**Kick-off: foldable thermal camera quadcopter**

Our customer supplies inspection kits to a large maker of solar plant and has to defend its price there every year. Each kit needs a small quadcopter that finds hot panels and photographs them. One technician carries it in the kit case and flies it in dry weather.

Volume is 10,000 a year. The works cost may be 240 euros in the first year, without the thermal core, and falls by 3% a year after that. The customer supplies the core.

What it must do:

- Take-off mass under 900 g, the limit of EU class C1.
- Hover for 30 minutes on one charge, at 95 W. The kit's charger takes four-cell lithium polymer packs, 15.4 V nominal.
- Give twice the hover thrust for a few seconds in gusts.
- Fold without tools into a pocket of 240 x 210 x 80 mm, propellers fitted. Opened or folded, an arm stays put against 2 N at its motor.
- Carry the customer's thermal core: 640 x 512 pixels, 21 x 21 x 11 mm, 20 g, with a 12.6 mm lens barrel. Add a wide and a long visible view.
- Hold the picture level and steady while the aircraft leans by up to 30°, looking anywhere from the horizon to straight down.
- Let the technician change battery and propellers by hand. A propeller must not go on the wrong rotor.
- Take a USB-C plug with a 12.35 x 6.5 mm body and a microSD card without dismantling.
- Fly in air of up to 40 °C.

We are a plastics moulder with an assembly shop. Our press takes parts up to 250 mm long. Assembly is by hand, with screwdrivers, soldering irons and a small arbor press. Castings, metal parts and populated boards are bought to our drawings.

---

**Thirty minutes decides the mass**

I start with hover, because it sizes everything else. Four 209 mm propellers sweep 0.137 m². At 800 g the ideal power is 7.85^1.5 / √(2 × 1.2 × 0.137) = 38 W. I assume 60% for the propellers and 75% for motors and bridges, and add 10 W for electronics. That makes 95 W. Four cells of 3.85 V and 3.3 Ah hold 50.8 Wh, so the pack lasts 32 minutes.

At the permitted 900 g the same sum gives 112 W and 27 minutes. My own limit is therefore 800 g. Propellers of 178 mm would fold smaller, but need 110 W and give 28 minutes.

Each rotor takes 16 W at the shaft. At an estimated 5,500 rpm that is 0.028 N m. Twice the thrust takes about twice the torque, 0.056 N m. A direct-drive outrunner with a 24.5 mm bell and 900 rpm/V gives 0.0106 N m per ampere: 0.042 N m lasting at 4 A and 0.085 N m at 8 A. No reducer is needed. Two 3 x 7 x 3 mm ball bearings carry each shaft.

**Four arms that park in two layers**

The front motors stand 303 mm apart, so a rigid frame would be 512 mm wide over its propellers. The arms have to fold. I turn them about vertical hinges, the front pair rearward by 104° and the rear pair forward by 129°.

With all arms at one level, the folded rear motors would run into the front beams. I set the rear hinges 11 mm higher. Each rear motor pod then parks above a front beam with over 6 mm between them, and the front pods lie just outside the rear beams. The price is a fixed order: rear arms fold first.

Rigid propellers laid lengthwise would make the folded length about 290 mm. Two blades that pivot back along the arm keep it at 213 mm. The width is 148 mm over the pods and about 185 mm over the blades.

The arms are PA6-GF30 troughs with 1.2 mm walls and bonded covers. Carbon tubes would be lighter, but each needs two bonded end fittings, and the cost aim has no room for that labour. Each arm is turned rather than mirrored for the other side, so one tool makes left and right. Strength in flight is no problem: twice hover thrust is 3.9 N, and 3.9 N × 86 mm on the two side walls alone gives about 6 MPa, where moist PA6-GF30 bears some 25 MPa in fatigue.

Each hinge holds itself with a spring, a keyed follower and a fixed face cam with two notches. The spring gives 58 N with the barrel midway between its lugs, and 52 N once it has sunk the 0.2 mm onto the lower one. The ramps are at 45° and bear at 4 mm radius, so with greased friction of 0.1 the arm holds 52 × 4 × 1.2 = 0.25 N m. That is 2.1 N at the front motor and 2.4 N at the rear. The notches lie 3° past the stops, so the nose presses the arm against its stop and takes up the play.

The same spring keeps the barrel seated on its lower lug in hover. Thrust less the weight of motor and propeller is 1.6 N; 1.6 × 126 = 202 N mm tips the barrel, and 52 × 8.3 = 432 N mm holds it. At twice the thrust the tipping moment reaches 3.5 × 126 = 441 N mm, so the barrel may just lift in a gust. Holding it takes 441 / 8.3 = 53 N. Cam and follower are hardened 420 steel, metal injection moulded, because their small ramps and keys would be slow to mill.

**Propellers that fit only their own rotor**

A propeller held by screws needs a tool. I use a bayonet: four claws drop through windows in the bell, turn 39° under its spokes, and a 6.8 N spring lifts barbs beside them. Drive torque pushes the claws further home. The two hands have claws on different radii, and lugs in each bell block the other hand's lane.

**A steady picture 6 mm above the ground**

Two motors could level the horizon, but the long camera has 1 µm pixels behind a 6 mm lens. A yaw wobble of 0.1° smears ten pixels, so yaw gets a motor too. Yaw turns ±40°, roll ±35° and pitch from 45° up to 125° down, each with a hard stop beyond.

All three are direct drives with hollow shafts for the leads. Their ratings are estimates. The pitch motor's 2.5 mN m holds a 40 g head that is 6 mm out of balance; the roll motor's 5 mN m holds 50 g at 10 mm. About 62 g turns in yaw, some 5 mm ahead of the axis, which takes 1.5 mN m at 30° lean against 5 mN m. Four silicone dampers carry the assembly. Yoke and head are die-cast aluminium with reamed seats.

**Battery above, heat below**

The body is one PC-ABS moulding, 210 mm long, which our press takes. Two halves would put a joint between the front and rear hinges. The battery drops in from above and shows its flanks, where two latches sit under thumb and finger.

The drive board lies under the battery's plug, so no cable outside the pack carries the 34 A peak; five 7 A blades a pole carry 35 A. The flight board lies ahead of it. Both lie above a finned belly plate and give it their heat through pads. One A380 casting is floor, heat sink and foot mount together; a milled plate would cost machine time on every aircraft.

Phase wires run inside the arms and rise through a curved slot beside each hinge. The compass sits in the left leg, over 200 mm from the battery plug with the arm open.

**Putting it together**

Each arm is finished open: motor, leg (front arms only), leads, then the cover. The empty barrel goes between its lugs, the pin comes from below, and spring, follower and cam drop in from above. The arbor press holds the cam down for the clip. The two main boards go in from below, then the gimbal, top covers, port door and belly plate. Six screws give access to both main boards again. A bonded arm cover makes the arm a replacement unit.

The battery's lid is glued on by hand too, since a weld would need an ultrasonic welder, which the shop doesn't have. A lip on the lid reaches 1.5 mm down into a rebate inside the case's rim, and the two share the wall's 1.1 mm. A full tongue like the arm covers' would be an undercut inside the lid's upright walls.

**Against the memo**

- Mass: not shown. 800 g is my limit; the parts with a stated mass make 369 g, and the rest must be added up.
- Hover: to be tested. The sum gives 32 minutes at 95 W with nothing held in reserve. Thirty minutes take 94% of the charge; if less is usable, the cells must grow.
- Charger: four cells of 3.85 V make its 15.4 V. Whether it fits the 13-way socket and stops at the planned 16.8 V, the customer has yet to say. Cells of 3.85 V are usually rated at about 4.4 V full, so their charge at 4.2 V must be confirmed; it may be under 3.3 Ah.
- Gust thrust: to be tested. It needs 0.056 N m of 0.085.
- Folded size: met, 213 x 185 x 70 mm in 240 x 210 x 80.
- Arm hold: to be tested. 2.1 N is calculated at the front motor, but only 1.8 N without friction. The seated spring must give 2 × 118 / 4 = 59 N, not 52, which also covers the gust; its stress has to be worked out.
- Cameras: met; the core and both visible cameras sit in the head.
- Level view: met for range. A 30° lean asks for 30° up to 120° down and ±30° of roll. Steadiness is to be tested.
- Battery and propellers by hand, wrong hand blocked: met.
- USB-C and microSD: met for room, a 29 x 12 mm opening behind a soft door in the right flank. The sockets come on the populated flight board and are not drawn.
- 40 °C air: to be tested, also standing on the ground, where no air moves over the fins. The heat sum comes first.
- Press: met; the body is 210 mm long, of 250. Hand assembly: met, with the battery's lid glued and not welded. Its bond must be drop-tested before release.
- Cost: not costed. Parts and labour must be summed against 240 euros, and the 3% a year planned, before release. Shared left and right tools, the moulded arms and the cast belly plate serve it.

Weak spots: the level head hangs only 6 mm above flat ground. Longer legs and feet must lift it; the pocket leaves nearly 10 mm of height. A strong gust or a hard landing can overcome the hinge spring, and the barrel then rocks between its lugs. The motors are unsealed, so dry weather is a real limit.

design.py (build123d, millimetres) builds the pieces and their assembly, and ends with product, the parts list, where each made piece names the folder of its shop programs. Its other words: bodies: what moves as one, the first standing still; joins: how the copies of a body hold; joints: a tree, each at 0 in the pose drawn; stops: copies that meet at the end of a range; followers: pushed along until they touch; springs: their two ends; cables: drawn only; order: each copy with the way it comes from, and how far; show: about six seconds of the product at work; yearly: how many are made in a year; spec: the ratings, loads, sizes and flows of such a product; drives: what moves each axis; balances: it walks, flies, swims or balances. Part 1 of 3:

FILE: design.py
"""Foldable thermal camera quadcopter. The nose points to -y, the left side is +x."""
import math
from bisect import bisect
from functools import cache

from build123d import *


CUT, KEEP = Mode.SUBTRACT, Mode.INTERSECT
SIDES = (1, -1)
WALL, DRAFT, SEAM = 1.3, 0.8, 0.3  # the small inside radii of mouldings are left off
PILOT, PILOT_DEPTH, BOSS, SCREW_HOLE, HEAD_HOLE = 1.8, 5.4, 4.4, 2.4, 4.6  # for 2.2 x 6 thread-forming screws
BOARD_PILOT, BOARD_PILOT_DEPTH, BOARD_BOSS, BOARD_HOLE = 1.3, 4.4, 4.2, 2  # for 1.7 x 5 thread-forming screws

# Arms: hinge, height of the barrel's foot, length, open and folded angle, height of the motor seat, depth of the pod
ARMS = {
    "front": dict(hinge=(43, -63), foot=18, length=118, open=-23, folded=81, seat=43.5, pod=11),
    "rear": dict(hinge=(41, 79), foot=29, length=106, open=41, folded=-88, seat=47.5, pod=9),
}
# Beams: distance from the hinge, underside, rim
BEAMS = {
    "front": [(3, 18, 29.6), (14, 18, 29.6), (100, 22.5, 33.5), (107.5, 22.8, 33.5), (109.8, 32, 33.5)],
    "rear": [(3, 29, 40.6), (14.5, 29, 40.6), (18, 29.2, 42.8), (72, 32, 45.3), (78, 37, 45.6), (92, 38, 46.2), (97, 38.8, 46.2)],
}
ARM_WALL, ARM_HALF, COVER_START, VENT_BACK = 1.2, 5.3, 15, 21
TONGUE, BOND_LINE = 1.6, 0.08  # the laps of the arm's cover in the beam and of the battery's lid in its case
ROOT_HALF = 2.9  # half width of the wires' way at the root
BARREL_R, BARREL_H, LUG_GAP, LOWER_LUG, UPPER_LUG = 8.5, 11.6, 0.2, 3, 4.2
POD_R, POD_BORE = 12.4, 22.2
LEG_TOP, LEG_FOOT, TIP_H = (-12.8, 12.8, 12.8), (-10.3, 1.8, 3.2), 3.5  # inner edge, outer edge, half width
LEG_SEAT, LEG_PILOT, LEAD_WAY = ARMS["front"]["seat"] - ARMS["front"]["pod"], 0.7, (-5.4, 5.4)
LEAD_WAY_D, NECK_END = 3.2, 7.2  # they pass the antenna's plug, and all leads side by side
LEG_POST, LEG_POST_FOOT = (ARMS["front"]["length"] + (LEG_FOOT[0] + LEG_FOOT[1]) / 2, 0), 8.4
LENS_W, LENS_H, LENS_BACK = 7, 9.6, 11.2

# Hinge detent
PIN_D, PIN_HEAD, PIN_HEAD_H, PIN_GROOVE = 4, 6, 1.2, 3.2  # the head is a hexagon, keyed in the lower lug
CAM_D, CAM_KEY_W, CAM_FLATS, CAM_LIFT, NOSE_TIP = 8.1, 9, 8.3, 0.6, 0.8
CAM_RAMP, CAM_OVERRUN = 45, 3
FOLLOWER_Z, FOLLOWER_H, FOLLOWER_RISE, FOLLOWER_D, KEY_D, KEY_WS = 8.2, 1.5, 0.3, 6.9, 8, (2.8, 1.8)
JOURNAL_PLAY = 0.1  # the barrel runs on the pin at its foot and on the cam at its top
WIRE_R, WIRE_SLOT = 7, 2.9

# Body
HALF, FRONT_WALL, TAIL = 31.5, -64, 104
RIM = {end: arm["foot"] + BARREL_H + LUG_GAP + UPPER_LUG for end, arm in ARMS.items()}
CAP_TOP = {"front": 42, "rear": 49.5}
FLOOR, FLOOR_TOP = 25.4, 26.7
BAY_FRONT, BAY_REAR, NOTCH_END = -22, 66.5, 33
BAY_STEP = [(BAY_FRONT - 0.45, RIM["front"]), (BAY_FRONT - 0.05, FLOOR_TOP)]  # leans 3 degrees for the mould's shut-off
KEEL, KEEL_SLOPE = 13.5, 4  # the body's lower edge at y = 0, and its rise toward the tail
HULL_HALF = [(HALF, FRONT_WALL, 2.5), (HALF, 94, 7), (25.5, TAIL, 6)]
LUGS = {
    "front": [(29, -75.5), (49, -75.5, 6), (55, -67, 8), (53.5, -54.5, 8), (29, -50.3)],
    "rear": [(29, 67), (52, 68, 10), (52, 91, 10), (29, 92.5)],
}
NOSE_TIP_Y, TUNNEL_ROOF = -106, 37.6
# Nose rows: y, half width, top, width and height of the shoulder's round
NOSE = [(-107, 35.8, 44, 9, 8.8), (-100, 38, 47.4, 11, 12), (-91, 39.2, 50.3, 13, 14.5), (-84, 38.6, 51.6, 14, 15.5), (-80, 36, 52.2, 13.5, 16),
        (-76, 31.2, 52.6, 11, 14), (-71, 27.5, 53, 9, 11), (-62, 26, 53.7, 8, 9), (-45, 26, 55.3, 7.5, 8), (-21, 26.5, 57.4, 7, 7)]
CHIN = [(-107, 35.8, 27.8, 8, 5.6), (-100, 38, 27, 9, 6.4), (-91, 39.2, 26.6, 10, 6.8), (-84, 38.6, 26.6, 9.5, 6.8), (-80, 36, 26.6, 7.5, 6.8),
        (-76, 31.2, 26.6, 4, 6.8), (-71, 30, 26.6, 3, 6.8), (-63.2, 30, 26.6, 3, 6.8)]
EYE_X, EYE_D, VISOR_T = 29, 4.5, 1.2
CAP_NOTCHES = {"front": (-64.5, 5, 2.2), "rear": (76.5, 3, 2.4)}  # y, length, height
LUG_BLENDS = {"front": (-74, -53.4, 24.5, 37.5, 6), "rear": (69.3, 89.8, 30, 38, 5)}  # front, rear, x at the top and at the foot, rise
STATIC_PORT, STATIC_PORT_D, FLANK_SEAM = (-9, 24), 1.2, -36
BACK_HALF, BACK = 21, [(-50.5, 46.5, 54), (BAY_FRONT, 48.5, 57), (BAY_REAR, 53.5, 60), (TAIL, 55, 60.5)]  # y, top of the side wall, top of the back
HUMP_BASE, HUMP_TOP = [(19.5, -60.5, 2.5), (24, -23, 2.5)], [(14, -58, 2.5), (14, -27, 2.5)]
HUMP_HEIGHT, HUMP_RISE = 62.3, 8
BUTTON_Y, BUTTON_W, BUTTON_L, TAIL_CAP, TAIL_CAP_RISE = 84, 10, 9, 63.5, 9
CHARGE_LAMPS = [(x, 93) for x in (-9, -3, 3, 9)]
NOSE_SCREWS = [(s * 34.5, -90) for s in SIDES]
TAIL_SCREWS = [(s * 22, 97.5) for s in SIDES]
BELLY_SCREWS = [(s * x, y) for x, y in ((17.5, -57.6), (26.3, 43.5), TAIL_SCREWS[0]) for s in SIDES]
PORT_Y, PORT_W, PORT_TOP, USB_Y, CARD_Y, TETHER_Y = -26, 29, 23.6, -33, -19, -7.2
FEET = {"front": (25.5, -57, 1), "rear": (23.5, 79, 0)}  # x, y, height of the sole

# Boards and sensors
BOARD_T, BOARD_Z, THIN_BOARD_T = 1.2, 21.5, 0.8
FLIGHT_BOARD, DRIVE_BOARD = (28.5, -46, 39), (28.5, 48, 94.5)  # half width, front, rear
TAIL_BOARD, GIMBAL_BOARD, LAMP_BOARD = (22, 70, 94.6), (20, -60, -27), (3.3, -3.4, 3.4)
HEAD_BOARD, COMPASS_BOARD, COMPASS_FOOT = (10.2, -8.3, 8.3), (4, -6, 6), 14
FLIGHT_SCREWS = [(s * 24.5, y) for y in (-42, 35) for s in SIDES]
DRIVE_SCREWS = [(s * x, y) for x, y in ((24.5, 52), (13, 91)) for s in SIDES]
TAIL_BOARD_SCREWS, TAIL_BOARD_Z = [(18, 74), (18, 90.6), (-18, 91)], 52
GIMBAL_BOARD_SCREWS, GIMBAL_BOARD_Z = [(s * 16, y) for y in (-42, -31) for s in SIDES], 38
SWITCH_H, LAMP_PLUG = 2.5, (14, -42)
PHASE_X, PHASE_YS, PHASE_PITCH = 26, {"front": 62.5, "rear": 80}, 3.2
DRIVE_LINK_X, TAIL_LINK_X, SENSOR_SOCKET, COMPASS_PLUG = -10, 9, (23.5, -16), (24.5, -32)
CAMERA_SOCKET_Y, EYE_SOCKET_X, HEAD_SOCKETS, HEAD_LEAD_SOCKET = -2.2, 15, {"WIDE": (6.5, 3.6), "THERMAL": (0, 3.6), "TELE": (-6.5, 3.6)}, (0, -1.6)
GIMBAL_FEED, GIMBAL_INLET, FEED_PITCH = (-20, 51.4), (-12, -55.5), 2.6
GIMBAL_PLUGS = {"roll": (-10, -48.8), "pitch": (0, -48.8), "yaw": (10, -48.8)}
PLUG_Y, PLUG_W, PLUG_L, PLUG_PITCH, PLUG_WAYS = 60.5, 26, 5, 2, 13
RADIO_Y, RADIO_SIZE = 15, (36, 26, 3)
RADIO_PAD, DRIVE_PAD, DRIVE_PAD_Y, PAD_T, PAD_GAP = (26, 20), (40, 20), 74, 1.25, 1  # the pads are squeezed by a fifth
ANTENNA, ANTENNA_FOOT = (6, 0.5, 16), 10
SENSOR_YS, SENSOR_DS = (-36, -12), (9, 5)
BELLY_DEPTH, BELLY_WALL, BELLY_LAND, FIN_H, FIN_PITCH = 2.6, 1.3, 0.8, 1.6, 5

# Battery
CELL, CELL_Y, GAUGE, GAUGE_Y = (47, 74, 6), 17.7, (44, 2.6, 17), -2.5
LATCH_Y, LATCH_Z, LATCH_W, LATCH_H, LATCH_TRAVEL = 5, 33, 15, 7, 1.2
LATCH_FACE, LATCH_T, LATCH_RIB, LATCH_TOP, LATCH_STOP_Y = 29.9, 1.3, 23.7, 37.6, 6
BAY_PLAY = 0.08  # of the pack between the bay's ribs

# Rotor motor, from its seat
BELL_D, BELL_FOOT, BELL_TOP, RING_TOP, RING_BORE = 24.5, 1, 13.2, 10.2, 23
BASE_D, BASE_FOOT, BASE_TOP, TUBE_D, TUBE_TOP = 22, -2.2, 0.6, 9, 8.3
MOTOR_SCREWS, MOTOR_SCREW_R, MOTOR_SCREW_SEAT = (90, 235, 305), 8.2, -4.5
BEARING_BORE, BEARING_D, BEARING_W, BEARING_SEAT = 3, 7, 3, 7.02  # 683: pressed on the shaft, and bonded in a slip seat
SHAFT_FOOT, SHAFT_TOP, SHIM_T, CLIP_T, CLIP_GROOVE = -4.1, 14.3, 0.2, 0.6, 2.3  # the shim is selected to take up the end play
STATOR_D, STATOR_Z, STATOR_H = 20.2, 2.1, 7
SPOKE_W, SPOKE_Z, WINDOW_R, SPRING_SEAT, SPRING_BOSS_TOP = 2.4, 12, (5.6, 10.3), 10.4, 11.2
CLAW_LANES = {-1: (5.8, 7.7), 1: (8.1, 10.05)}  # by hand; lugs in the bell shut the other hand's lane

# Propeller, from the motor's seat
HUB_Z, HUB_TOP, BAR_Z, BAR_TOP, PIVOT, POST_D, EYE_R, ROOT_T = 14.6, 16.6, 19.5, 22, 7.5, 4.4, 4.5, 2.5
PROP_SCREW_SEAT, BLADE_SWING, STOW_SPLAY = 21.1, (-130, 135), {"front": 20, "rear": 15}
TRAILING_EDGE, HUB_TRAVEL, HUB_TWIST = 0.3, 0.7, 39
# Blade rows: distance from the pivot, leading edge y and z, chord, thickness, pitch angle
BLADE = [(2.8, 3, 0, 6, 2.3, 0), (6, 3.1, 0, 6.2, 2.3, 0), (12, 4.6, 1, 11.5, 2.1, 19), (19, 7, 1.9, 19.5, 1.9, 22), (27, 8, 2.1, 22, 1.7, 20),
         (45, 7.3, 1.7, 19.5, 1.5, 14.5), (65, 6, 1.4, 15.5, 1.3, 10.5), (85, 4.4, 1.3, 11.5, 1.1, 8), (93, 3.2, 1.3, 9.4, 1, 7.3), (97, 0.3, 1, 5, 1, 7)]
# Rotors: name, arm, side, hand (1 against the clock from above), angle of the blades from +x
ROTORS = [("front left", "front", 1, -1, 58), ("front right", "front", -1, 1, 127), ("rear left", "rear", 1, 1, 136), ("rear right", "rear", -1, -1, 54)]

# Gimbal, from its yaw axis
YAW_Y, YAW_POSE, YAW_RANGE, ROLL_Z, HEAD_AHEAD = -85, 14, 40, 18.6, 10
ROLL_RANGE, PITCH_RANGE = 35, [-45, 125]  # the view from 10 up to 90 down, while the aircraft leans by 35
OVERRUN, YAW_OVERRUN = 5, 8  # from the end of each range to its stop; the yaw stop leaves the dampers room to sway
GIMBAL_MOTOR_D, GIMBAL_STATOR_H, GIMBAL_ROTOR_H, GIMBAL_MOTOR_H, GIMBAL_SCREW_R, GIMBAL_BORE = 16, 3.2, 2.6, 6, 5.2, 4
YAW_ARM_Z, YAW_ARM_T, YAW_ARM_R, YAW_BEND_R, ROLL_TAB_W = 37.9, 1.6, 8.5, 1.6, 3
YAW_ARM_FRONT, YAW_ARM_CORNER = -4.4, 4  # the rolled head passes ahead of the arm
DECK_OPENING_HALF = 14.2  # beside the head
YOKE_BACK, YOKE_T, YOKE_IN, YOKE_OUT, YOKE_R = 8.3, 3, 15.2, 19.8, 7.4
PITCH_D, CAP_SEAT, CAP_H = 12, 17.2, 3.7
PITCH_STATOR_D, PITCH_ROTOR_D, PITCH_BORE, FLANGE_T, PITCH_BEARING_SEAT = 11.2, 11, 3.4, 0.8, 6.99
PITCH_STOP_R, PITCH_STOP_ANGLE = 7.9, 35  # the stop screw, up from the rear
HEAD_HALF, HEAD_HIGH, HEAD_BACK, HEAD_SPLIT, HEAD_FACE, HEAD_WALL = 14.5, 12.3, 12.6, -7, -13, 1.2
CORE, CORE_X, CORE_BACK, CORE_LENS, CAMERA_X, CAMERA_Z = 21, 2, 7.8, 12.6, -8.45, 3.4
PLATE_Z, PLATE_T = YAW_ARM_Z + YAW_ARM_T + GIMBAL_MOTOR_H, 1
DAMPERS, DAMPER_NECK = [(s * x, y) for x, y in ((18, -92), (21.4, -76)) for s in SIDES], 3.2


# ---------------------------------------------------------------- sketches and simple solids
def slope(degrees):
    return math.tan(math.radians(degrees))


def polar(r, degrees, centre=(0, 0)):
    return centre[0] + r * math.cos(math.radians(degrees)), centre[1] + r * math.sin(math.radians(degrees))


def both(half):
    """A closed outline from its +x half."""
    return [*half, *[(-p[0], *p[1:]) for p in reversed(half)]]


def flip(points, side):
    return points if side > 0 else [(-p[0], *p[1:]) for p in reversed(points)]


def rect(x0, x1, y0, y1, r=0):
    return [(x0, y0, r), (x1, y0, r), (x1, y1, r), (x0, y1, r)]


def pad(x, y, w, l, r=0):
    return rect(x - w / 2, x + w / 2, y - l / 2, y + l / 2, r)


def corners(points):
    """Each corner (x, y, radius) of an outline, with the directions that lead into it and out of it."""
    spots = [Vector(p[0], p[1]) for p in points]
    for k, p in enumerate(points):
        yield spots[k], p[2] if len(p) > 2 else 0, (spots[k] - spots[k - 1]).normalized(), (spots[(k + 1) % len(spots)] - spots[k]).normalized()


def inset(points, by):
    """An outline that runs against the clock, moved inward."""
    moved = []
    for p, r, a, b in corners(points):
        q = p + Vector(-a.Y - b.Y, a.X + b.X) * (by / (1 + a.dot(b)))
        moved.append((q.X, q.Y, r and max(r - math.copysign(1, a.cross(b).Z) * by, 0.2)))
    return moved


def outline(points, plane=Plane.XY, at=0):
    """A face from corners (x, y) or (x, y, radius)."""
    runs = []
    for p, r, a, b in corners(points):
        turn = math.radians(a.get_angle(b)) / 2
        reach = r * math.tan(turn)
        runs.append((p - a * reach, p + (b - a).normalized() * (r / math.cos(turn) - r), p + b * reach) if r else (p,))
    edges = []
    for run, following in zip(runs, runs[1:] + runs[:1]):
        if len(run) > 1:
            edges.append(Edge.make_three_point_arc(*run))
        edges.append(Edge.make_line(run[-1], following[0]))
    return plane.offset(at) * Face(Wire(edges))


def drafted(points, start, end, draft=DRAFT, plane=Plane.XY):
    """The two end sketches of a wall that narrows from start to end."""
    return [outline(points, plane, start), outline(inset(points, abs(end - start) * slope(draft)), plane, end)]


def prism(points, start, end, draft=DRAFT, plane=Plane.XY):
    return Solid.make_loft([f.outer_wire() for f in drafted(points, start, end, draft, plane)], ruled=True)


def across(points, reach=70):
    """A side view (y, z) drawn out to both sides."""
    return Solid.extrude(outline(points, Plane.YZ, -reach), (2 * reach, 0, 0))


def peg(spot, start, end, d, draft=0, plane=Plane.XY):
    """A round of diameter d at start, which narrows toward end."""
    base = Plane(plane.from_local_coords((*spot, start)), x_dir=plane.x_dir, z_dir=plane.z_dir * math.copysign(1, end - start))
    high = abs(end - start)
    return Solid.make_cone(d / 2, d / 2 - high * slope(draft), high, base) if draft else Solid.make_cylinder(d / 2, high, base)


def smooth(rows, count):
    """Rows at even steps, on curves that pass through the given ones and never overshoot them."""
    rates = [[(v - u) / (b[0] - a[0]) for u, v in zip(a, b)] for a, b in zip(rows, rows[1:])]
    slopes = [rates[0], *([2 * p * q / (p + q) if p * q > 0 else 0 for p, q in zip(a, b)] for a, b in zip(rates, rates[1:])), rates[-1]]
    out = []
    for i in range(count):
        s = rows[0][0] + (rows[-1][0] - rows[0][0]) * i / (count - 1)
        k = min(bisect([r[0] for r in rows], s), len(rows) - 1) - 1
        h = rows[k + 1][0] - rows[k][0]
        t = (s - rows[k][0]) / h
        out.append([(1 + 2 * t) * (1 - t) ** 2 * a + t * (1 - t) ** 2 * h * p + t * t * (3 - 2 * t) * b + t * t * (t - 1) * h * q
                    for a, b, p, q in zip(rows[k], rows[k + 1], slopes[k], slopes[k + 1])])
    return out


def arches(rows, wall, count):
    """Sections of the nose, above or below the front rim: round shoulders and a slight crown."""
    rows, faces, rim = smooth(rows, count), [], RIM["front"]
    for k, (y, half, top, wide, high) in enumerate(rows):
        a, b = rows[max(k - 1, 0)], rows[min(k + 1, count - 1)]
        side = wall * math.hypot(1, (b[1] - a[1]) / (b[0] - a[0]))
        way = math.copysign(1, top - rim)
        tall, half, wide, high = abs(top - rim) - wall, half - side, max(wide - wall, 1.5), high - wall
        lean, crown = tall * slope(2), 0.5 * (way > 0)
        waist, edge = tall - crown - high, half - lean - wide
        quarter = [(edge + wide * math.cos(t), waist + high * math.sin(t)) for t in (math.radians(d) for d in (12, 32, 52, 72))]
        run = [(half, -0.5 * bool(wall)), *quarter, (edge - 1, tall - crown), (edge / 2, tall - crown / 4)]
        points = [Vector(x, y, rim + way * z) for x, z in [*run, (0, tall), *[(-x, z) for x, z in reversed(run)]]]
        steps = [0, 1.2, 2.2, 3.2, 4.2, 5.4, 8.4, 11.6]
        ways = [Vector(-0.05, 0, way * s) * ((points[1] - points[0]).length / steps[1]) for s in SIDES]
        arch = Edge.make_spline(points, ways, parameters=steps + [2 * steps[-1] - s for s in reversed(steps[:-1])], scale=False)
        faces.append(Face(Wire([arch, Edge.make_line(points[-1], points[0])])))
    return faces


def keel(y):
    return KEEL + y * slope(KEEL_SLOPE)


def back_section(y, rim, wall, half=HALF):
    """The chamfered section of the back at y."""
    k = min(max(bisect([r[0] for r in BACK], y) - 1, 0), len(BACK) - 2)
    t = (y - BACK[k][0]) / (BACK[k + 1][0] - BACK[k][0])
    edge, top = (a + t * (b - a) for a, b in zip(BACK[k][1:], BACK[k + 1][1:]))
    foot = rim - wall - 0.5 * bool(wall)
    return outline(inset(both([(half, foot), (half - (edge - foot) * slope(1.5), edge, 2.5), (BACK_HALF, top, 5)]), wall), Plane.XZ, -y)


HULL = both(HULL_HALF)
BELLY_PLANE = Plane((0, 0, KEEL), x_dir=(1, 0, 0), z_dir=(0, -slope(KEEL_SLOPE), 1))
FORWARD = Plane.XZ  # its normal points ahead


def hull_at(z, wall=0):
    return inset(HULL, wall + (RIM["rear"] - z) * slope(DRAFT))


def half_at(z):
    return hull_at(z)[0][0]


# ---------------------------------------------------------------- body
def tunnel(wall):
    """The gimbal's recess under the nose."""
    wires = []
    for z, mouth, wide in ((22, 25.4, 27.5), (35.6, 22.2, 25.8), (TUNNEL_ROOF, 20, 23.8)):
        end = FRONT_WALL - 0.2 - (z - 22) * slope(1) + 1.5 * wall
        plan = both([(mouth + wall, -112), (mouth + wall, -99.5 - wall / 2), (wide + 3 + wall, -97 - wall / 2), (wide + 3 + wall, -86), (wide + wall, -76), (wide + wall, end)])
        wires.append(outline(plan, at=z + wall * (z > 30)).outer_wire())
    return Solid.make_loft(wires, ruled=True)


def nose_ends(wall, rear):
    """What the nose keeps between its drafted end walls."""
    tip, rim, lean = NOSE_TIP_Y + wall, RIM["front"], slope(DRAFT)
    return across([(tip + 14 * lean, rim - 14), (rear - 14 * lean, rim - 14), (rear, rim), (rear - 40 * lean, rim + 40), (tip + 40 * lean, rim + 40), (tip, rim)])


@cache
def chin(wall=0):
    with BuildPart() as part:
        loft(arches(CHIN, wall, 16))
        if wall:
            add(nose_ends(wall, -79.5 - wall), mode=KEEP)
            add(tunnel(wall), mode=CUT)
        else:
            add(nose_ends(0, FRONT_WALL + 0.7), mode=KEEP)
    return part.part


def hinge_pocket(end, far=0):
    """Plan of the room between a pair of lugs; its two slanted walls stop the arm."""
    arm = ARMS[end]
    (x, y), room, runs = arm["hinge"], BARREL_R + 0.3, []
    for way, angle in zip((-1, 1), sorted((arm["open"], arm["folded"]))):
        side = polar(ARM_HALF + 0.03, angle + way * 90, (x, y))
        near = (y + way * room - side[1]) / math.sin(math.radians(angle))
        tip = polar(near + 9, angle, side)
        runs.append([(HALF + 0.3, y + way * (room - 0.15)), polar(near, angle, side), tip, (far or x + 20, tip[1] + way)])
    return runs[0] + runs[1][::-1]


def hinge_pocket_room(end, far=0):
    return Solid.extrude(outline(hinge_pocket(end, far), at=ARMS[end]["foot"] - LUG_GAP), (0, 0, BARREL_H + 2 * LUG_GAP))


def cam_key(play=0):
    """Square toward the body, which takes the detent's torque, and round toward the wire slot."""
    half, flat = CAM_KEY_W / 2, CAM_FLATS / 2
    return outline(inset([(-flat, -half, 0.6), (flat, -half, 3.9), (flat, half, 3.9), (-flat, half, 0.6)], -play))


def hexagon(flats):
    return [polar(flats / math.sqrt(3), 60 * k) for k in range(6)]


def mid_swing(end):
    return (ARMS[end]["open"] + ARMS[end]["folded"]) / 2


def swing(end):
    return ARMS[end]["folded"] - ARMS[end]["open"]


@cache
def lug_cuts(end):
    """The left hinge's pocket, pin hole, cam seat and wire slot."""
    arm, top = ARMS[end], RIM[end]
    hinge, low, first = arm["hinge"], arm["foot"] - LUG_GAP, min(arm["open"], arm["folded"])
    with BuildPart() as part:
        add(hinge_pocket_room(end))
        add(peg(hinge, low + 1, low - LOWER_LUG - 1, PIN_D + 0.05))
        add(Pos(*hinge) * Rot(0, 0, mid_swing(end)) * prism(hexagon(PIN_HEAD + 0.25), low - LOWER_LUG - 1, low - LOWER_LUG + PIN_HEAD_H))
        loft([Pos(*hinge, z) * Rot(0, 0, mid_swing(end)) * cam_key(play) for z, play in ((top + 1, 0.1), (top - UPPER_LUG - 1, 0.03))], ruled=True)
        slot = [(WIRE_R + s * (WIRE_SLOT / 2 + grow), z) for s, grow, z in ((-1, -0.1, top - 5), (1, -0.1, top - 5), (1, 0.1, top + 1), (-1, 0.1, top + 1))]
        revolve(Pos(*hinge) * Rot(0, 0, first) * outline(slot, Plane.XZ), Axis((*hinge, 0), (0, 0, 1)), abs(swing(end)))
        add([peg(polar(WIRE_R, a, hinge), top + 1, top - 5, WIRE_SLOT + 0.3, 1.9) for a in (arm["open"], arm["folded"])])
    return part.part


def rooms(wall=WALL):
    """The three rooms above the body's floor: front, battery bay and tail."""
    top, floor, lean = RIM["rear"] + 1, FLOOR_TOP - (WALL - wall), slope(DRAFT)
    tub = prism(inset(HULL, wall - lean), top, floor)
    ends = [(-70, BAY_FRONT - wall - 0.4), (BAY_FRONT - 0.3, BAY_REAR + 0.1), (BAY_REAR + wall + 0.1, 110)]
    return [tub & prism(rect(-40, 40, *span), top, 20) for span in ends]


def latch_slot(side):
    return flip(rect(LATCH_FACE - LATCH_T - LATCH_TRAVEL - 2.2, LATCH_FACE - 1.2, LATCH_Y - 4.3, LATCH_Y + 4.3, 0.4), side)


def latch_mouth(side):
    """The slot, with a lead-in for the hook on its outer edge."""
    plan = latch_slot(1)
    wide = [(x + 0.55 * (x > plan[0][0]), *rest) for x, *rest in plan]
    levels = ((plan, FLOOR - 0.1), (plan, FLOOR_TOP - 0.8), (wide, FLOOR_TOP + 0.1))
    return Solid.make_loft([outline(flip(p, side), at=z).outer_wire() for p, z in levels], ruled=True)


def bay_ribs():
    """Ribs with a lead-in, which locate the pack before its socket meets the blades."""
    ribs = []
    for side in SIDES:
        spots = [(20, BAY_FRONT - 0.6, (0, 1), RIM["front"] - 0.5), (20, BAY_REAR + 0.5, (0, -1), 42), *[(HALF - WALL + 0.4, y, (-1, 0), 42) for y in (40, 60)]]
        for x, y, (u, v), top in spots:
            levels = [pad(side * (x + u * reach / 2), y + v * reach / 2, reach if u else wide, reach if v else wide) for reach, wide in ((1.5, 1.5), (1.5, 1.2), (0.1, 1.1))]
            ribs.append(Solid.make_loft([outline(p, at=z).outer_wire() for p, z in zip(levels, (FLOOR_TOP - 0.3, top - 3.5, top))], ruled=True) - case_skin(-BAY_PLAY))
    return ribs


def deck_opening():
    """Room for the head to roll and sway. The slanted edges stop the yaw arm."""
    angle = YAW_RANGE + YAW_OVERRUN
    far = polar(18.2, 90 - angle, polar(YAW_ARM_R, -angle))
    near = (DECK_OPENING_HALF, far[1] - (far[0] - DECK_OPENING_HALF) / slope(angle))
    return [(x, y + YAW_Y, r) for x, y, r in both([(near[0], -17, 4), (*near, 1), (*far, 1), (14.5, 14.2, 8), (5.5, 19.5, 8)])]


def tether_plan(play=0):
    return rect(-HALF - 0.1 - 10 * play, -22.5 - 45 * play, TETHER_Y - 1 - play, TETHER_Y + 1 + play)


def static_port():
    return peg(STATIC_PORT, HALF - 2.5, HALF + 40, STATIC_PORT_D, plane=Plane.YZ)


@cache
def make_body():
    front, rear = RIM["front"], RIM["rear"]
    with BuildPart() as part:
        loft(drafted(HULL, rear, 4), ruled=True)
        add(across([(-70, front), *BAY_STEP, (NOTCH_END, FLOOR_TOP), (NOTCH_END + 3, rear + 1), (-70, rear + 1)]), mode=CUT)
        add(across([(-70, 0), (110, 0), (110, keel(110)), (-70, keel(-70))]), mode=CUT)
        # Chin, gimbal deck, cheeks and hinge lugs
        add(chin())
        add(tunnel(WALL) & nose_ends(0, -50) & Solid.make_box(60, 60, 20, Plane((-30, -110, front - 3))))
        cheek = across([(-82, 29), (-73.5, 9, 2), (-61, keel(-61)), (-61, front), (-75, front), (-75, 29)])
        add([prism(flip(rect(28, 31, -84, -62), side), front, 8) & cheek for side in SIDES])
        add([prism(flip(LUGS[end], side), RIM[end], arm["foot"] - LUG_GAP - LOWER_LUG) for end, arm in ARMS.items() for side in SIDES])
        add([*rooms(), chin(WALL), tunnel(0)], mode=CUT)
        loft(drafted(hull_at(4, WALL - 0.2), 4, FLOOR), ruled=True, mode=CUT)
        add([cut for end in ARMS for cut in (lug_cuts(end), lug_cuts(end).mirror(Plane.YZ))], mode=CUT)
        add([prism(flip(rect(28.3, 30.3, -73.8, -65.6, 0.8), side), front + 1, 27.9) for side in SIDES], mode=CUT)  # cored cheeks
        # Bosses
        add([peg(p, FLOOR + 0.5, BOARD_Z + BOARD_T, BOARD_BOSS, 1) for p in FLIGHT_SCREWS + DRIVE_SCREWS]
            + [peg(p, FLOOR + 0.5, keel(p[1]) + 0.2, BOSS + 0.2, 0.6) for p in BELLY_SCREWS]
            + [peg(p, FLOOR_TOP - 0.5, rear, BOSS + 0.2, 0.6) for p in TAIL_SCREWS]
            + [peg(p, FLOOR_TOP - 0.5, GIMBAL_BOARD_Z, BOARD_BOSS, 0.6) for p in GIMBAL_BOARD_SCREWS]
            + [peg(p, 26, front, HEAD_HOLE + 2.6, 1) & chin(WALL / 2) for p in NOSE_SCREWS])
        add(bay_ribs())
        add([peg(p, BOARD_Z, FLOOR_TOP + 1, BOARD_PILOT) for p in FLIGHT_SCREWS + DRIVE_SCREWS]
            + [peg(p, keel(p[1]), keel(p[1]) + PILOT_DEPTH, PILOT) for p in BELLY_SCREWS]
            + [peg(p, rear, rear - PILOT_DEPTH, PILOT) for p in TAIL_SCREWS]
            + [peg(p, GIMBAL_BOARD_Z, GIMBAL_BOARD_Z - BOARD_PILOT_DEPTH, BOARD_PILOT) for p in GIMBAL_BOARD_SCREWS]
            + [peg(p, 25, front - WALL, HEAD_HOLE + 0.3, 1).fuse(peg(p, 30, front + 1, SCREW_HOLE)) for p in NOSE_SCREWS], mode=CUT)
        # Openings for wires, the battery's plug and latches, the port, the gimbal and the obstacle cameras
        openings = [rect(-27, 27, -55, -46.5, 2), rect(-27, 27, BAY_REAR + 3, 88, 2), pad(0, PLUG_Y, PLUG_W + 1, PLUG_L + 1, 0.5)]
        add([*[prism(plan, FLOOR - 0.1, FLOOR_TOP + 0.1, 0) for plan in openings], prism(port_plan(), -HALF - 1, -HALF + 2.5, 0, Plane.YZ),
             *map(latch_mouth, SIDES), prism(tether_plan(0.15), -0.5, 1.4, 3, BELLY_PLANE), static_port(),
             prism(deck_opening(), TUNNEL_ROOF - 0.3, TUNNEL_ROOF + 2, 0), *[peg(p, TUNNEL_ROOF - 1, TUNNEL_ROOF + 2, DAMPER_NECK) for p in DAMPERS], *eye_holes()], mode=CUT)
    return part.part


def port_plan(foot=8):
    half = PORT_W / 2 + (PORT_TOP - foot) * slope(5)
    return [(PORT_Y - half, foot), (PORT_Y + half, foot), (PORT_Y + PORT_W / 2, PORT_TOP, 1.5), (PORT_Y - PORT_W / 2, PORT_TOP, 1.5)]


def eye_holes():
    return [peg((s * EYE_X, RIM["front"]), -NOSE_TIP_Y + 1, -NOSE_TIP_Y - 2, EYE_D + 0.1, plane=FORWARD) for s in SIDES]


# ---------------------------------------------------------------- covers
def lug_cap(end, side, wall):
    """The cap over an upper lug, with a softened top edge."""
    plan = [(22, LUGS[end][0][1]), *LUGS[end][1:], (22, LUGS[end][-1][1])]
    plan, top = inset(flip(plan, side), wall), CAP_TOP[end] - wall
    levels = [(RIM[end] - 0.5 * bool(wall), 0), (top - 0.9, 0.25), (top, 1.1 - wall / 2)]
    return Solid.make_loft([outline(inset(plan, by), at=z).outer_wire() for z, by in levels], ruled=True)


def lug_blend(end, side, wall):
    """The ramp from a cap up to the cover's flank."""
    front, rear, top, foot, rise = LUG_BLENDS[end]
    levels = [(-1.4, foot + 3.5, 0), (0.3 * rise, top + 0.42 * (foot - top), 1), (rise, top - 1, 2.6)]
    return Solid.make_loft([outline(inset(flip(rect(18, x, front + by, rear - by, 3), side), wall), at=CAP_TOP[end] + z - wall).outer_wire() for z, x, by in levels])


def cap_notches(end):
    (y, long, high), x = CAP_NOTCHES[end], LUGS[end][2][0]
    return [prism(pad(side * (x - 0.8), y, 4.4, long), RIM[end] - 0.5, RIM[end] + high, 6) for side in SIDES]


def hinge_spots(end):
    x, y = ARMS[end]["hinge"]
    return [(s * x, y) for s in SIDES]


def tilted(y, z, rise):
    return Plane((0, y, z), x_dir=(1, 0, 0), z_dir=(0, -slope(rise), 1))


@cache
def nose_skin(wall=0):
    rim, middle = RIM["front"], (HUMP_TOP[0][1] + HUMP_TOP[1][1]) / 2
    with BuildPart() as part:
        loft(arches(NOSE, wall, 26))
        with BuildPart():  # shoulders
            loft([back_section(y, rim, wall, half_at(rim)) for y in (BACK[0][0] - 2, BAY_FRONT + 1)], ruled=True)
            loft(drafted(inset(both([(24, BACK[0][0] - 1.2), (34, BACK[0][0] + 2.6), (34, 0)]), wall), rim - 1, 62, 2), ruled=True, mode=KEEP)
        loft([outline(inset([(x, y - middle, r) for x, y, r in both(plan)], wall * by), tilted(middle, z, rise), -wall * sink)
              for plan, z, rise, by, sink in ((HUMP_BASE, 50.5, 5, 1.2, 0), (HUMP_TOP, HUMP_HEIGHT, HUMP_RISE, 0.6, 1))], ruled=True)
        add([shape("front", side, wall) for side in SIDES for shape in (lug_cap, lug_blend)])
        add(nose_ends(wall, BAY_FRONT - SEAM - wall), mode=KEEP)
    return part.part


def hinge_screw_seat(end):
    return CAP_TOP[end] - 2


def hinge_bosses(end):
    """Bosses that seat on the hinge pins, and their screw holes. These screws hold only the covers, at 0.04 N m."""
    top, spots = CAP_TOP[end], hinge_spots(end)
    return ([peg(p, top - 0.6, ARMS[end]["foot"] + PIN_TOP, 6.8, 1) for p in spots],
            [peg(p, top + 1, hinge_screw_seat(end), 4.3, 1) for p in spots], [peg(p, top, RIM[end] - 1, 2.2) for p in spots])


@cache
def make_nose_cover():
    rim = RIM["front"]
    bosses, counterbores, holes = hinge_bosses("front")
    with BuildPart() as part:
        add(nose_skin())
        add(nose_skin(WALL), mode=CUT)
        add(tunnel(WALL + 0.1), mode=CUT)
        add(bosses)
        add([peg(p, 52, rim, BOSS + 0.4, 0.6) & nose_skin(WALL / 2) for p in NOSE_SCREWS])
        add(counterbores + eye_holes() + cap_notches("front"), mode=CUT)
        add([prism(pad(s * (half_at(rim) + 0.3), FLANK_SEAM, 1, 0.8), 52, rim - 0.5, 0.5).moved(Pos(-s * 0.35, 0)) for s in SIDES], mode=CUT)
        add(holes + [peg(p, rim, rim + PILOT_DEPTH, PILOT) for p in NOSE_SCREWS], mode=CUT)
    return part.part


def tail_cap_z(y):
    return TAIL_CAP + (y - BUTTON_Y) * slope(TAIL_CAP_RISE)


@cache
def tail_skin(wall=0):
    rim, front = RIM["rear"], BAY_REAR + SEAM
    plan = inset(both([(HALF + 2, front), (HALF + 2, 90.5), *[(x + 0.02, y, r) for x, y, r in HULL_HALF[2:]]]), wall)
    with BuildPart() as part:
        loft([back_section(y, rim, wall) for y in (BAY_REAR, TAIL + 1)], ruled=True)
        levels = [(rim - 1, 0), (56, 0.3), (59.5, 1.4), (61.5, 3.5)]
        loft([outline([(x, y - by * (y > front + 5) + 0.02 * (z - rim) * (y < front + 5), *r) for x, y, *r in plan], at=z - wall * (z > rim) * 0.5) for z, by in levels], ruled=True, mode=KEEP)
        # Antenna cap
        base, top = both([(21.8, front + 1, 3), (21.8, 102, 7)]), both([(19, front + 4.5 - BUTTON_Y, 3), (17.5, 98 - BUTTON_Y, 5)])
        loft([outline(inset(base, 1.2 * wall), at=57), outline(inset(top, 0.7 * wall), tilted(BUTTON_Y, TAIL_CAP, TAIL_CAP_RISE), -wall)], ruled=True)
        add([shape("rear", side, wall) for side in SIDES for shape in (lug_cap, lug_blend)])
    return part.part


TAIL_SCREW_SEAT = RIM["rear"] + WALL


@cache
def make_tail_cover():
    rim, board = RIM["rear"], TAIL_BOARD_Z + BOARD_T
    bosses, counterbores, holes = hinge_bosses("rear")
    with BuildPart() as part:
        add(tail_skin())
        add(tail_skin(WALL), mode=CUT)
        add(bosses)
        add([peg(p, 66, rim, HEAD_HOLE + 3, 1) & tail_skin(WALL / 2) & peg(p, rim, 70, 10) for p in TAIL_SCREWS])
        add([peg(p, 67, board, BOARD_BOSS + 0.2, 0.8) & tail_skin(WALL / 2) for p in TAIL_BOARD_SCREWS])
        add(counterbores + [peg(p, 68, TAIL_SCREW_SEAT, HEAD_HOLE + 0.5, 0.6) for p in TAIL_SCREWS], mode=CUT)
        add(holes + [peg(p, rim - 1, rim + 2, SCREW_HOLE) for p in TAIL_SCREWS] + [peg(p, board, board + BOARD_PILOT_DEPTH, BOARD_PILOT) for p in TAIL_BOARD_SCREWS], mode=CUT)
        extrude(outline(pad(0, BUTTON_Y, BUTTON_W + 0.6, BUTTON_L + 0.6, 3.3), at=59), 9, dir=(0, 0, 1), mode=CUT)
        add([peg(p, 60, 68, 1.2) for p in CHARGE_LAMPS] + cap_notches("rear"), mode=CUT)
    return part.part


@cache
def make_power_button():
    top = tilted(BUTTON_Y, TAIL_CAP, TAIL_CAP_RISE)
    with BuildPart() as part:
        extrude(outline(pad(0, 0, BUTTON_W + 3, BUTTON_L + 3, 4), top, -WALL), 0.7, dir=-top.z_dir)
        extrude(outline(pad(0, 0, BUTTON_W, BUTTON_L, 3), top, -WALL), WALL + 0.2, dir=(0, 0, 1))
        add(peg((0, BUTTON_Y), TAIL_CAP - 1, TAIL_BOARD_Z + BOARD_T + SWITCH_H, 3.6, 2))  # reaches the switch
    return part.part


@cache
def make_visor():
    with BuildPart() as part:
        plan = both([(21, 38.6, 3), (24.3, 28.7, 2.2), (35, 28.9, 5.6), (35, 42.9, 8.2)])
        loft(drafted(plan, -NOSE_TIP_Y, -NOSE_TIP_Y + VISOR_T, 15, FORWARD), ruled=True)
        add([peg((s * EYE_X, RIM["front"]), -NOSE_TIP_Y + VISOR_T, -NOSE_TIP_Y, EYE_D + 0.4, 5, FORWARD) for s in SIDES], mode=CUT)  # the black lenses stand in these
    return part.part


DOOR_X = -half_at(PORT_TOP + 1)
DOOR_LIP_X, DOOR_LIP = DOOR_X + WALL + 0.4, 0.6


@cache
def make_port_door():
    """The flange stops it on the hull, the lip holds it there, and it hangs by its tail when open."""
    flange = [(y + (TETHER_Y + 0.6 - PORT_Y - PORT_W / 2) * (y > PORT_Y), *rest) for y, *rest in inset(port_plan(), -0.8)]
    with BuildPart() as part:
        extrude(outline(flange, Plane.YZ, DOOR_X), 1, dir=(-1, 0, 0))
        extrude(outline(inset(port_plan(), 0.05), Plane.YZ, DOOR_X), DOOR_LIP_X - DOOR_X, dir=(1, 0, 0))
        loft(drafted(inset(port_plan(), -DOOR_LIP), DOOR_LIP_X, DOOR_LIP_X + 0.8, 40, Plane.YZ), ruled=True)
        add(prism(rect(DOOR_X - 1, DOOR_LIP_X + 0.8, -60, 0), 8, 26), mode=KEEP)
        # Finger rib, tail and its cross head
        add(prism(pad(DOOR_X - 1, PORT_Y - 8, 1.8, 10, 0.5), -0.2, 2, 5, BELLY_PLANE))
        add([prism(plan, -0.2, 1.2, 3, BELLY_PLANE) for plan in (tether_plan(), pad(tether_plan()[1][0], TETHER_Y, 1.6, 5, 0.4))])
        add(across([(-70, 0), (0, 0), (0, keel(0) + 0.02), (-70, keel(-70) + 0.02)]), mode=CUT)
    return part.part


# ---------------------------------------------------------------- belly
def belly_skin(wall=0):
    plan = [(x, y / math.cos(math.radians(KEEL_SLOPE)), r) for x, y, r in hull_at(KEEL, 0.1)]
    if wall:
        return prism(inset(plan, 1.15 * wall - 0.1), 0.2, wall - BELLY_DEPTH, 25, BELLY_PLANE)
    levels = [(0, 0), (-BELLY_LAND, 0.09), (-BELLY_DEPTH - FIN_H, 1.9)]
    return Solid.make_loft([outline(inset(plan, by), BELLY_PLANE, z).outer_wire() for z, by in levels], ruled=True)


def belly_floor(y):
    return keel(y) - BELLY_DEPTH


def foot_seat(end):
    return belly_floor(FEET[end][1] - FOOT_PLAN[end][1] / 2) - FIN_H - 0.2


def foot_spots(end):
    return [(s * FEET[end][0], FEET[end][1]) for s in SIDES]


FOOT_PLAN = {"front": (7, 8), "rear": (8, 15)}
FOOT_PEG = 3
SENSOR_Z = 13.6  # underside of the downward sensor module
RADIO_PAD_Z, DRIVE_PAD_Z = BOARD_Z - RADIO_SIZE[2] - PAD_GAP, BOARD_Z - PAD_GAP
PEDESTALS = [(RADIO_Y, RADIO_PAD, RADIO_PAD_Z), (DRIVE_PAD_Y, DRIVE_PAD, DRIVE_PAD_Z)]
AIR_SLOTS = (-53, 95)
FINS = [k * FIN_PITCH for k in range(-5, 6)]
GROOVES = [x + FIN_PITCH / 2 for x in FINS[:-1]]


def belly_screw_seat(y):
    return keel(y) - 1


def groove(right, left):
    """The room between two fins."""
    end, low, lean = Plane(BELLY_PLANE.origin, x_dir=(1, 0, 0), z_dir=-BELLY_PLANE.y_dir), -BELLY_DEPTH - FIN_H - 0.1, FIN_H * slope(6)
    return Solid.extrude(outline([(right, low), (left, low), (left - lean, -BELLY_DEPTH), (right + lean, -BELLY_DEPTH)], end, 70), BELLY_PLANE.y_dir * 180)


def belly_hollows():
    """Deep fins in the pedestals, air slots, counterbores and the sensors' windows."""
    return ([prism(pad(x, y, 2.9, long - 1, 1), belly_floor(y) - 1, top - 1.4, 3) for y, (wide, long), top in PEDESTALS for x in GROOVES if abs(x) < wide / 2 - 1]
            + [prism(pad(x, y, 2.9, 6, 1), belly_floor(y) - 1, belly_floor(y) + 2.2, 3) for y in AIR_SLOTS for x in GROOVES[3:7]]
            + [peg((x, y), belly_floor(y) - 2.5, belly_screw_seat(y), HEAD_HOLE + 0.4, 3) for x, y in BELLY_SCREWS]
            + [peg((0, y), belly_floor(y) - 2.5, SENSOR_Z + 0.1, d + 1, 3) for y, d in zip(SENSOR_YS, SENSOR_DS)])


@cache
def make_belly_plate():
    feet = [(end, x, y) for end in FEET for x, y in foot_spots(end)]
    above_floor = across([(-70, belly_floor(-70) + 0.6), (110, belly_floor(110) + 0.6), (110, 30), (-70, 30)])
    with BuildPart() as part:
        add(belly_skin())
        add([belly_skin(BELLY_WALL), *[groove(x - 1.9, x + 1.9) for x in GROOVES], groove(FINS[-1] + 0.6, 40), groove(-40, FINS[0] - 0.6)], mode=CUT)
        # Pedestals under the thermal pads, screw seats, foot seats and the sensors' collars
        add([prism(inset(pad(0, y, *size, 1), -2.2), top - 8, top + 0.4, 6) & above_floor for y, size, top in PEDESTALS]
            + [peg((x, y), belly_floor(y) + 0.4, keel(y) + 0.2, 7, 5) for x, y in BELLY_SCREWS]
            + [peg((0, y), belly_floor(y) + 0.6, SENSOR_Z, d + 4, 3) for y, d in zip(SENSOR_YS, SENSOR_DS)])
        add([prism(pad(x, y, *FOOT_PLAN[end], 2), belly_floor(y) + 0.7, foot_seat(end), 3) for end, x, y in feet])
        add(belly_hollows() + [prism(inset(pad(0, y, *size, 1), -0.1), top + 0.5, top, 5) for y, size, top in PEDESTALS], mode=CUT)
        add([peg(p, 0, 30, 2.5) for p in BELLY_SCREWS] + [peg((x, y), 0, 30, FOOT_PEG) for _, x, y in feet], mode=CUT)
    return part.part


def foot(end):
    (wide, long), seat, sole = FOOT_PLAN[end], foot_seat(end), FEET[end][2]
    with BuildPart() as part:
        plan = pad(0, 0, wide - 0.4, long - 0.4, 2)
        loft([outline(plan, at=seat), outline(pad(0, 0, wide - 2, long * 0.68, 1.8), at=sole + 0.8), outline(pad(0, 0, wide - 3.2, long * 0.68 - 1.2, 1.2), at=sole)], ruled=True)
        add(peg((0, 0), seat, seat + 3.4, FOOT_PEG - 0.06))
        if end == "rear":
            add([peg((0, s * 3.6), seat, seat - 8, 3.6, 4) for s in SIDES], mode=CUT)  # cored
            add([prism(pad(s * wide / 2, 0, 3.4, 2), sole - 0.1, seat - 3, 1.5) for s in SIDES], mode=CUT)
    return part.part


@cache
def make_front_foot():
    return foot("front")


@cache
def make_rear_foot():
    return foot("rear")


# ---------------------------------------------------------------- arms (x from the hinge outward)
def arm_half(end, z):
    return ARM_HALF + (z - ARMS[end]["foot"] - BARREL_H) * slope(DRAFT)


def pod_waist(end):
    return BEAMS[end][-1][2]


def leg_plan(z, wall=0):
    t = (z - TIP_H) / (LEG_SEAT - TIP_H)
    inner, outer, half = (a + t * (b - a) for a, b in zip(LEG_FOOT, LEG_TOP))
    length = ARMS["front"]["length"]
    return inset(rect(length + inner, length + outer, -half, half, 2.2), wall)


@cache
def arm_skin(end, wall=0):
    """The arm's outside, or with a wall the room in it, which is open upward."""
    arm, rows, over = ARMS[end], BEAMS[end], 12 * bool(wall)
    length, foot, seat, waist = arm["length"], arm["foot"], arm["seat"], pod_waist(end)
    sections = []
    for k, (x, low, rim) in enumerate(rows):
        steep = max(abs(b[1] - a[1]) / (b[0] - a[0]) for a, b in zip(rows[max(k - 1, 0):], rows[max(k, 1):k + 2]))
        x, low, rim = x - wall * (steep > 0.5), low + wall * (steep < 2 or k < len(rows) - 1), rim + over
        sections.append(outline(both([(arm_half(end, low) - wall, low, 0.9 if rim - low < 3 else 1.8 - wall), (arm_half(end, rim) - wall, rim)]), Plane.YZ, x))
    with BuildPart() as part:
        loft(sections, ruled=True)
        add(peg((0, 0), foot + BARREL_H + 0.1 * bool(wall), foot + wall, 2 * (BARREL_R - wall), DRAFT))
        low = seat - arm["pod"]
        if wall:
            side = [(POD_R - wall - 0.5, low + wall), (POD_R - wall - 0.1, seat + BASE_FOOT), (POD_R - wall - 0.05, seat + 1)]
        else:
            heel = [(POD_R + 0.1, low)] if end == "front" else [(POD_R - 0.8, low), (POD_R, low + 1)]
            side = [*heel, (POD_R + 0.15, waist), (POD_R - 0.05, seat)]
        revolve(Pos(length, 0) * outline([(0, side[0][1]), *side, (0, side[-1][1])], Plane.XZ), Axis((length, 0, 0), (0, 0, 1)))
    return part.part


def motor_screw_spots(length=0):
    return [polar(MOTOR_SCREW_R, a, (length, 0)) for a in MOTOR_SCREWS]


def lens_notch(play=0):
    top = ARMS["front"]["seat"]
    return both([(LENS_W / 2 - 0.3 + play, top - LENS_H - play, 0.8), (LENS_W / 2 + play, top + 10 * play)])

def leg_post():
    """The post that takes the leg's screw, and the ribs that tie it to the beam and to the pod's floor."""
    x, top, low = LEG_POST[0], LEG_SEAT + 0.2, BEAMS["front"][-2][1] + 2
    root = BEAMS["front"][-2][0] - 0.3
    rib = prism([(x, 0.8), (x, 2.3), (root, 5.1), (root, 3.6)], top, low)
    gusset = Solid.make_loft([outline(rect(x + 1.6, x + reach, -half, half), at=z).outer_wire() for z, reach, half in ((top, 12.5, 0.7), (low, 2, 0.55))], ruled=True)
    return [peg(LEG_POST, top, LEG_POST_FOOT, 5.2, 0.7), rib, rib.mirror(Plane.XZ), gusset]


def neck_way():
    """A gap in the front pod's floor, through which the leads dive under the cover's tab."""
    length = ARMS["front"]["length"]
    return prism(rect(length - 11, length - NECK_END, -2.3, 2.3, 0.8), LEG_SEAT + 2, LEG_SEAT - 2.5)


def arm(end):
    size = ARMS[end]
    length, foot, seat = size["length"], size["foot"], size["seat"]
    screws, top = motor_screw_spots(length), foot + BARREL_H
    with BuildPart() as part:
        add(arm_skin(end))
        if end == "front":
            add(peg((length, 0), LEG_SEAT, LEG_SEAT - LEG_PILOT, 2 * (POD_R - ARM_WALL)))  # the leg's pilot
            add(leg_post())
        add(arm_skin(end, ARM_WALL), mode=CUT)
        # Thicker walls where the stops bear, tied to the spring tube, and at the front pod's neck
        root = [prism(rect(2, COVER_START - 0.3, ROOT_HALF, ARM_HALF), foot, top), prism([(COVER_START - 1, ROOT_HALF), (32, 4), (32, ARM_HALF), (COVER_START - 1, ARM_HALF)], foot, top - 1)]
        if end == "front":
            neck = [(length - 26, 4), (length - 16, ROOT_HALF), (length - 8, ROOT_HALF), (length - 8, ARM_HALF), (length - 26, ARM_HALF)]
            root += [prism(neck, foot, LEG_SEAT - 0.2), prism(rect(length - POD_R, length - 7, ROOT_HALF + 0.1, ARM_HALF), LEG_SEAT - 1, pod_waist(end) - 0.1)]
        add([wall & arm_skin(end, ARM_WALL / 2) for left in root for wall in (left, left.mirror(Plane.XZ))])
        # Spring tube: the cam's journal at the top, the follower's keyways below it
        journal = foot + CAM_FOOT - 0.1
        add(peg((0, 0), foot + 0.6, top, 10.9, 1))
        add([peg((0, 0), top, journal, CAM_D + JOURNAL_PLAY), peg((0, 0), journal, foot + ARM_WALL, FOLLOWER_D + 0.3, 0.7), peg((0, 0), top, top - 0.3, CAM_D + JOURNAL_PLAY + 0.5, 45)], mode=CUT)
        add(follower_keys(journal, foot + FOLLOWER_Z - CAM_LIFT - 0.3, CAM_D + JOURNAL_PLAY, 0.18, DRAFT), mode=CUT)
        add(peg((0, 0), foot - 1, foot + 2, PIN_D + JOURNAL_PLAY), mode=CUT)
        # Motor bosses
        add([peg(p, seat - size["pod"] + 0.6, seat + BASE_FOOT, 6.6, 1) & arm_skin(end, ARM_WALL / 2) for p in screws])
        add([peg(p, seat - size["pod"] - 1, seat + MOTOR_SCREW_SEAT, 4.3, 0.8) for p in screws], mode=CUT)
        add([peg(p, seat - 6, seat, 2.2) for p in screws], mode=CUT)
        if end == "front":
            extrude(outline(lens_notch(0.05), Plane.YZ, length + 9), 5, dir=(1, 0, 0), mode=CUT)
            add([peg((length + LEAD_WAY[0], LEAD_WAY[1]), LEG_SEAT + 2, LEG_SEAT - 1, LEAD_WAY_D + 0.1, 1), neck_way()], mode=CUT)
            add([peg(LEG_POST, LEG_POST_FOOT, LEG_POST_FOOT + PILOT_DEPTH, PILOT), peg(LEG_POST, LEG_SEAT + 2, LEG_POST_FOOT + PILOT_DEPTH + ARM_WALL, 2.8, 0.7)], mode=CUT)
    return part.part


@cache
def make_front_arm():
    return arm("front")


@cache
def make_rear_arm():
    return arm("rear")


def rim_at(end, x):
    rows = BEAMS[end]
    k = min(bisect([r[0] for r in rows], x), len(rows) - 1)
    (a, _, u), (b, _, v) = rows[k - 1], rows[k]
    return u + (v - u) * (x - a) / (b - a)


def cover_stations(end):
    last = ARMS[end]["length"] - 9
    return [COVER_START, *[r[0] for r in BEAMS[end] if COVER_START < r[0] < last - 3], last]


LAP = {"front": (32.5, 91.5), "rear": (32.5, 93)}  # the tongues run between the beam's thicker walls


def arm_cover(end):
    length, seat, waist = ARMS[end]["length"], ARMS[end]["seat"], pod_waist(end)
    stations, pod = cover_stations(end), (ARMS[end]["length"], 0)
    strips, tongues = [], []
    for x in stations:
        z = rim_at(end, x)
        half = arm_half(end, z)
        strips.append(outline(both([(half, z), (half - 0.03, z + 0.5), (half - 0.9, z + ARM_WALL)]), Plane.YZ, x))
    for x in [LAP[end][0], *[x for x in stations if LAP[end][0] < x < LAP[end][1]], LAP[end][1]]:
        z = rim_at(end, x)
        half = arm_half(end, z) - ARM_WALL - BOND_LINE
        tongues.append(outline([(half - 1, z - TONGUE), (half - 0.05, z - TONGUE), (half, z + 0.3), (half - 1.1, z + 0.3)], Plane.YZ, x))
    with BuildPart() as part:
        loft(strips, ruled=True)
        tongue = loft(tongues, ruled=True)
        add(tongue.mirror(Plane.XZ))
        add(peg(pod, waist - 2, seat + 1, 2 * POD_R + 0.45), mode=CUT)
        # The tab that closes the pod's wall over the wires
        with BuildPart():
            add(peg(pod, waist, seat, 2 * POD_R + 0.7, 1.5))
            add(peg(pod, seat, waist, POD_BORE + 0.5, DRAFT), mode=CUT)
            loft(drafted(rect(length - 15, length - 8, -3.95, 3.95), waist, seat), ruled=True, mode=KEEP)
        # Dimple at the root, cross groove and vent
        if end == "front":
            add(peg((COVER_START + 3, 0), rim_at(end, COVER_START + 3) + 1.4, rim_at(end, COVER_START + 3) + 0.9, 1.8, 20), mode=CUT)
        x = length - VENT_BACK
        add(peg((x, 0), rim_at(end, x) - 1, rim_at(end, x) + 2, 1.5), mode=CUT)
        loft(drafted(pad(x - 9, 0, 0.9, 14), rim_at(end, x - 9) + 1.5, rim_at(end, x - 9) + 0.95, 20), ruled=True, mode=CUT)
    return part.part


@cache
def make_front_arm_cover():
    return arm_cover("front")


@cache
def make_rear_arm_cover():
    return arm_cover("rear")


@cache
def leg_skin(wall=0):
    """Four flats that run out in the pod's round."""
    top = LEG_SEAT + bool(wall)
    with BuildPart() as part:
        loft([outline(leg_plan(z, wall), at=z) for z in (TIP_H + wall, top)], ruled=True)
        add(peg((ARMS["front"]["length"], 0), top, 0, 2 * (POD_R + 0.1 - wall), DRAFT), mode=KEEP)
    return part.part


def leg_notch():
    low, top = BEAMS["front"][-2][1] - 0.15, LEG_SEAT + 1
    section = both([(arm_half("front", low) + 0.08, low, 1.8), (arm_half("front", top) + 0.08, top)])
    return Solid.extrude(outline(section, Plane.YZ, ARMS["front"]["length"] - 15), (8, 0, 0))


@cache
def make_leg():
    with BuildPart() as part:
        add(leg_skin())
        add(leg_skin(ARM_WALL), mode=CUT)
        add(leg_notch(), mode=CUT)
        # Seat of the screw that lies under the tip
        add(peg(LEG_POST, TIP_H + 0.7, LEG_POST_FOOT, HEAD_HOLE + 2.2, 1) & leg_skin(ARM_WALL / 2))
        add([peg(LEG_POST, TIP_H, LEG_POST_FOOT - WALL, HEAD_HOLE, DRAFT), peg(LEG_POST, TIP_H, LEG_POST_FOOT, SCREW_HOLE)], mode=CUT)
    return part.part


@cache
def make_leg_tip():
    with BuildPart() as part:
        plan = leg_plan(TIP_H)
        loft([outline(plan, at=TIP_H), outline(inset(plan, 0.3), at=0.7), outline(inset(plan, 0.9))], ruled=True)
        add(peg(LEG_POST, TIP_H, TIP_H + 1.4, HEAD_HOLE - 0.06, 2))
    return part.part


@cache
def make_lamp_lens():
    x, top = ARMS["front"]["length"] + LENS_BACK, ARMS["front"]["seat"]
    plan = [(y, z, 0.8) for y, z, *_ in lens_notch()]
    with BuildPart() as part:
        loft([outline(plan, Plane.YZ, x), outline(plan, Plane.YZ, x + 1.8), outline(inset(plan, 0.6), Plane.YZ, x + 2.6)], ruled=True)
        loft(drafted(pad(0, top - LENS_H + 3.7, 4.4, 5, 0.5), x, x + 1.4, 3, Plane.YZ), ruled=True, mode=CUT)  # room for the lamp
    return part.part


# ---------------------------------------------------------------- hinge detent (z from the barrel's foot)
PIN_FOOT = -LUG_GAP - LOWER_LUG
CAM_TOP = BARREL_H + LUG_GAP + UPPER_LUG
PIN_GROOVE_TOP = CAM_TOP + CLIP_T + 0.05
PIN_TOP = PIN_GROOVE_TOP + 0.75
PIN_THREAD, PIN_DRILLED, PIN_LEAD = 5, 6.4, 0.15
CAM_FOOT = FOLLOWER_Z + FOLLOWER_H + FOLLOWER_RISE
NOSE_Z = CAM_FOOT + CAM_LIFT
NOTCH_DEEPER = KEY_D / 2 * math.sin(math.radians(CAM_OVERRUN)) * slope(CAM_RAMP)


def follower_keys(start, end, d, play=0, draft=0):
    """Two wide keys under the nose and two narrow ones, so that it fits only with the nose along the arm."""
    return [prism(plan, start, end, draft) & peg((0, 0), start, end, d, draft) for plan in (pad(0, 0, 10, KEY_WS[0] + play), pad(0, 0, KEY_WS[1] + play, 10))]


def ridge(angle, top):
    """The follower's nose, or a notch of the cam, across the diameter."""
    high = CAM_LIFT + FOLLOWER_RISE + 0.1
    section = both([(NOSE_TIP / 2 + high / slope(CAM_RAMP), top - high), (NOSE_TIP / 2, top)])
    return Solid.extrude(outline(section, Plane.YZ, -6), (12, 0, 0)).rotate(Axis.Z, angle)


@cache
def make_hinge_pin():
    r, groove = PIN_D / 2, PIN_GROOVE / 2
    with BuildPart() as part:
        extrude(outline(hexagon(PIN_HEAD), at=PIN_FOOT), PIN_HEAD_H, dir=(0, 0, 1))
        revolve(outline([(0, PIN_FOOT), (r, PIN_FOOT), (r, CAM_TOP), (groove, CAM_TOP), (groove, PIN_GROOVE_TOP), (r, PIN_GROOVE_TOP), (r, PIN_TOP - 2 * PIN_LEAD),
                         (r - PIN_LEAD, PIN_TOP), (0, PIN_TOP)], Plane.XZ))
        add(peg((0, 0), PIN_TOP, PIN_TOP - PIN_THREAD, 2), mode=CUT)
        add(peg((0, 0), PIN_TOP, PIN_TOP - PIN_DRILLED, 1.6), mode=CUT)
    return part.part


def hinge_cam(end):
    key_z = BARREL_H + LUG_GAP
    with BuildPart() as part:
        extrude(Pos(0, 0, key_z) * cam_key(), UPPER_LUG)
        add(peg((0, 0), key_z, CAM_FOOT, CAM_D))
        for side in SIDES:
            add(ridge(side * (abs(swing(end)) / 2 + CAM_OVERRUN), NOSE_Z + NOTCH_DEEPER), mode=CUT)
        add(peg((0, 0), 0, 20, PIN_D + 0.08), mode=CUT)
    return part.part


@cache
def make_front_hinge_cam():
    return hinge_cam("front")


@cache
def make_rear_hinge_cam():
    return hinge_cam("rear")
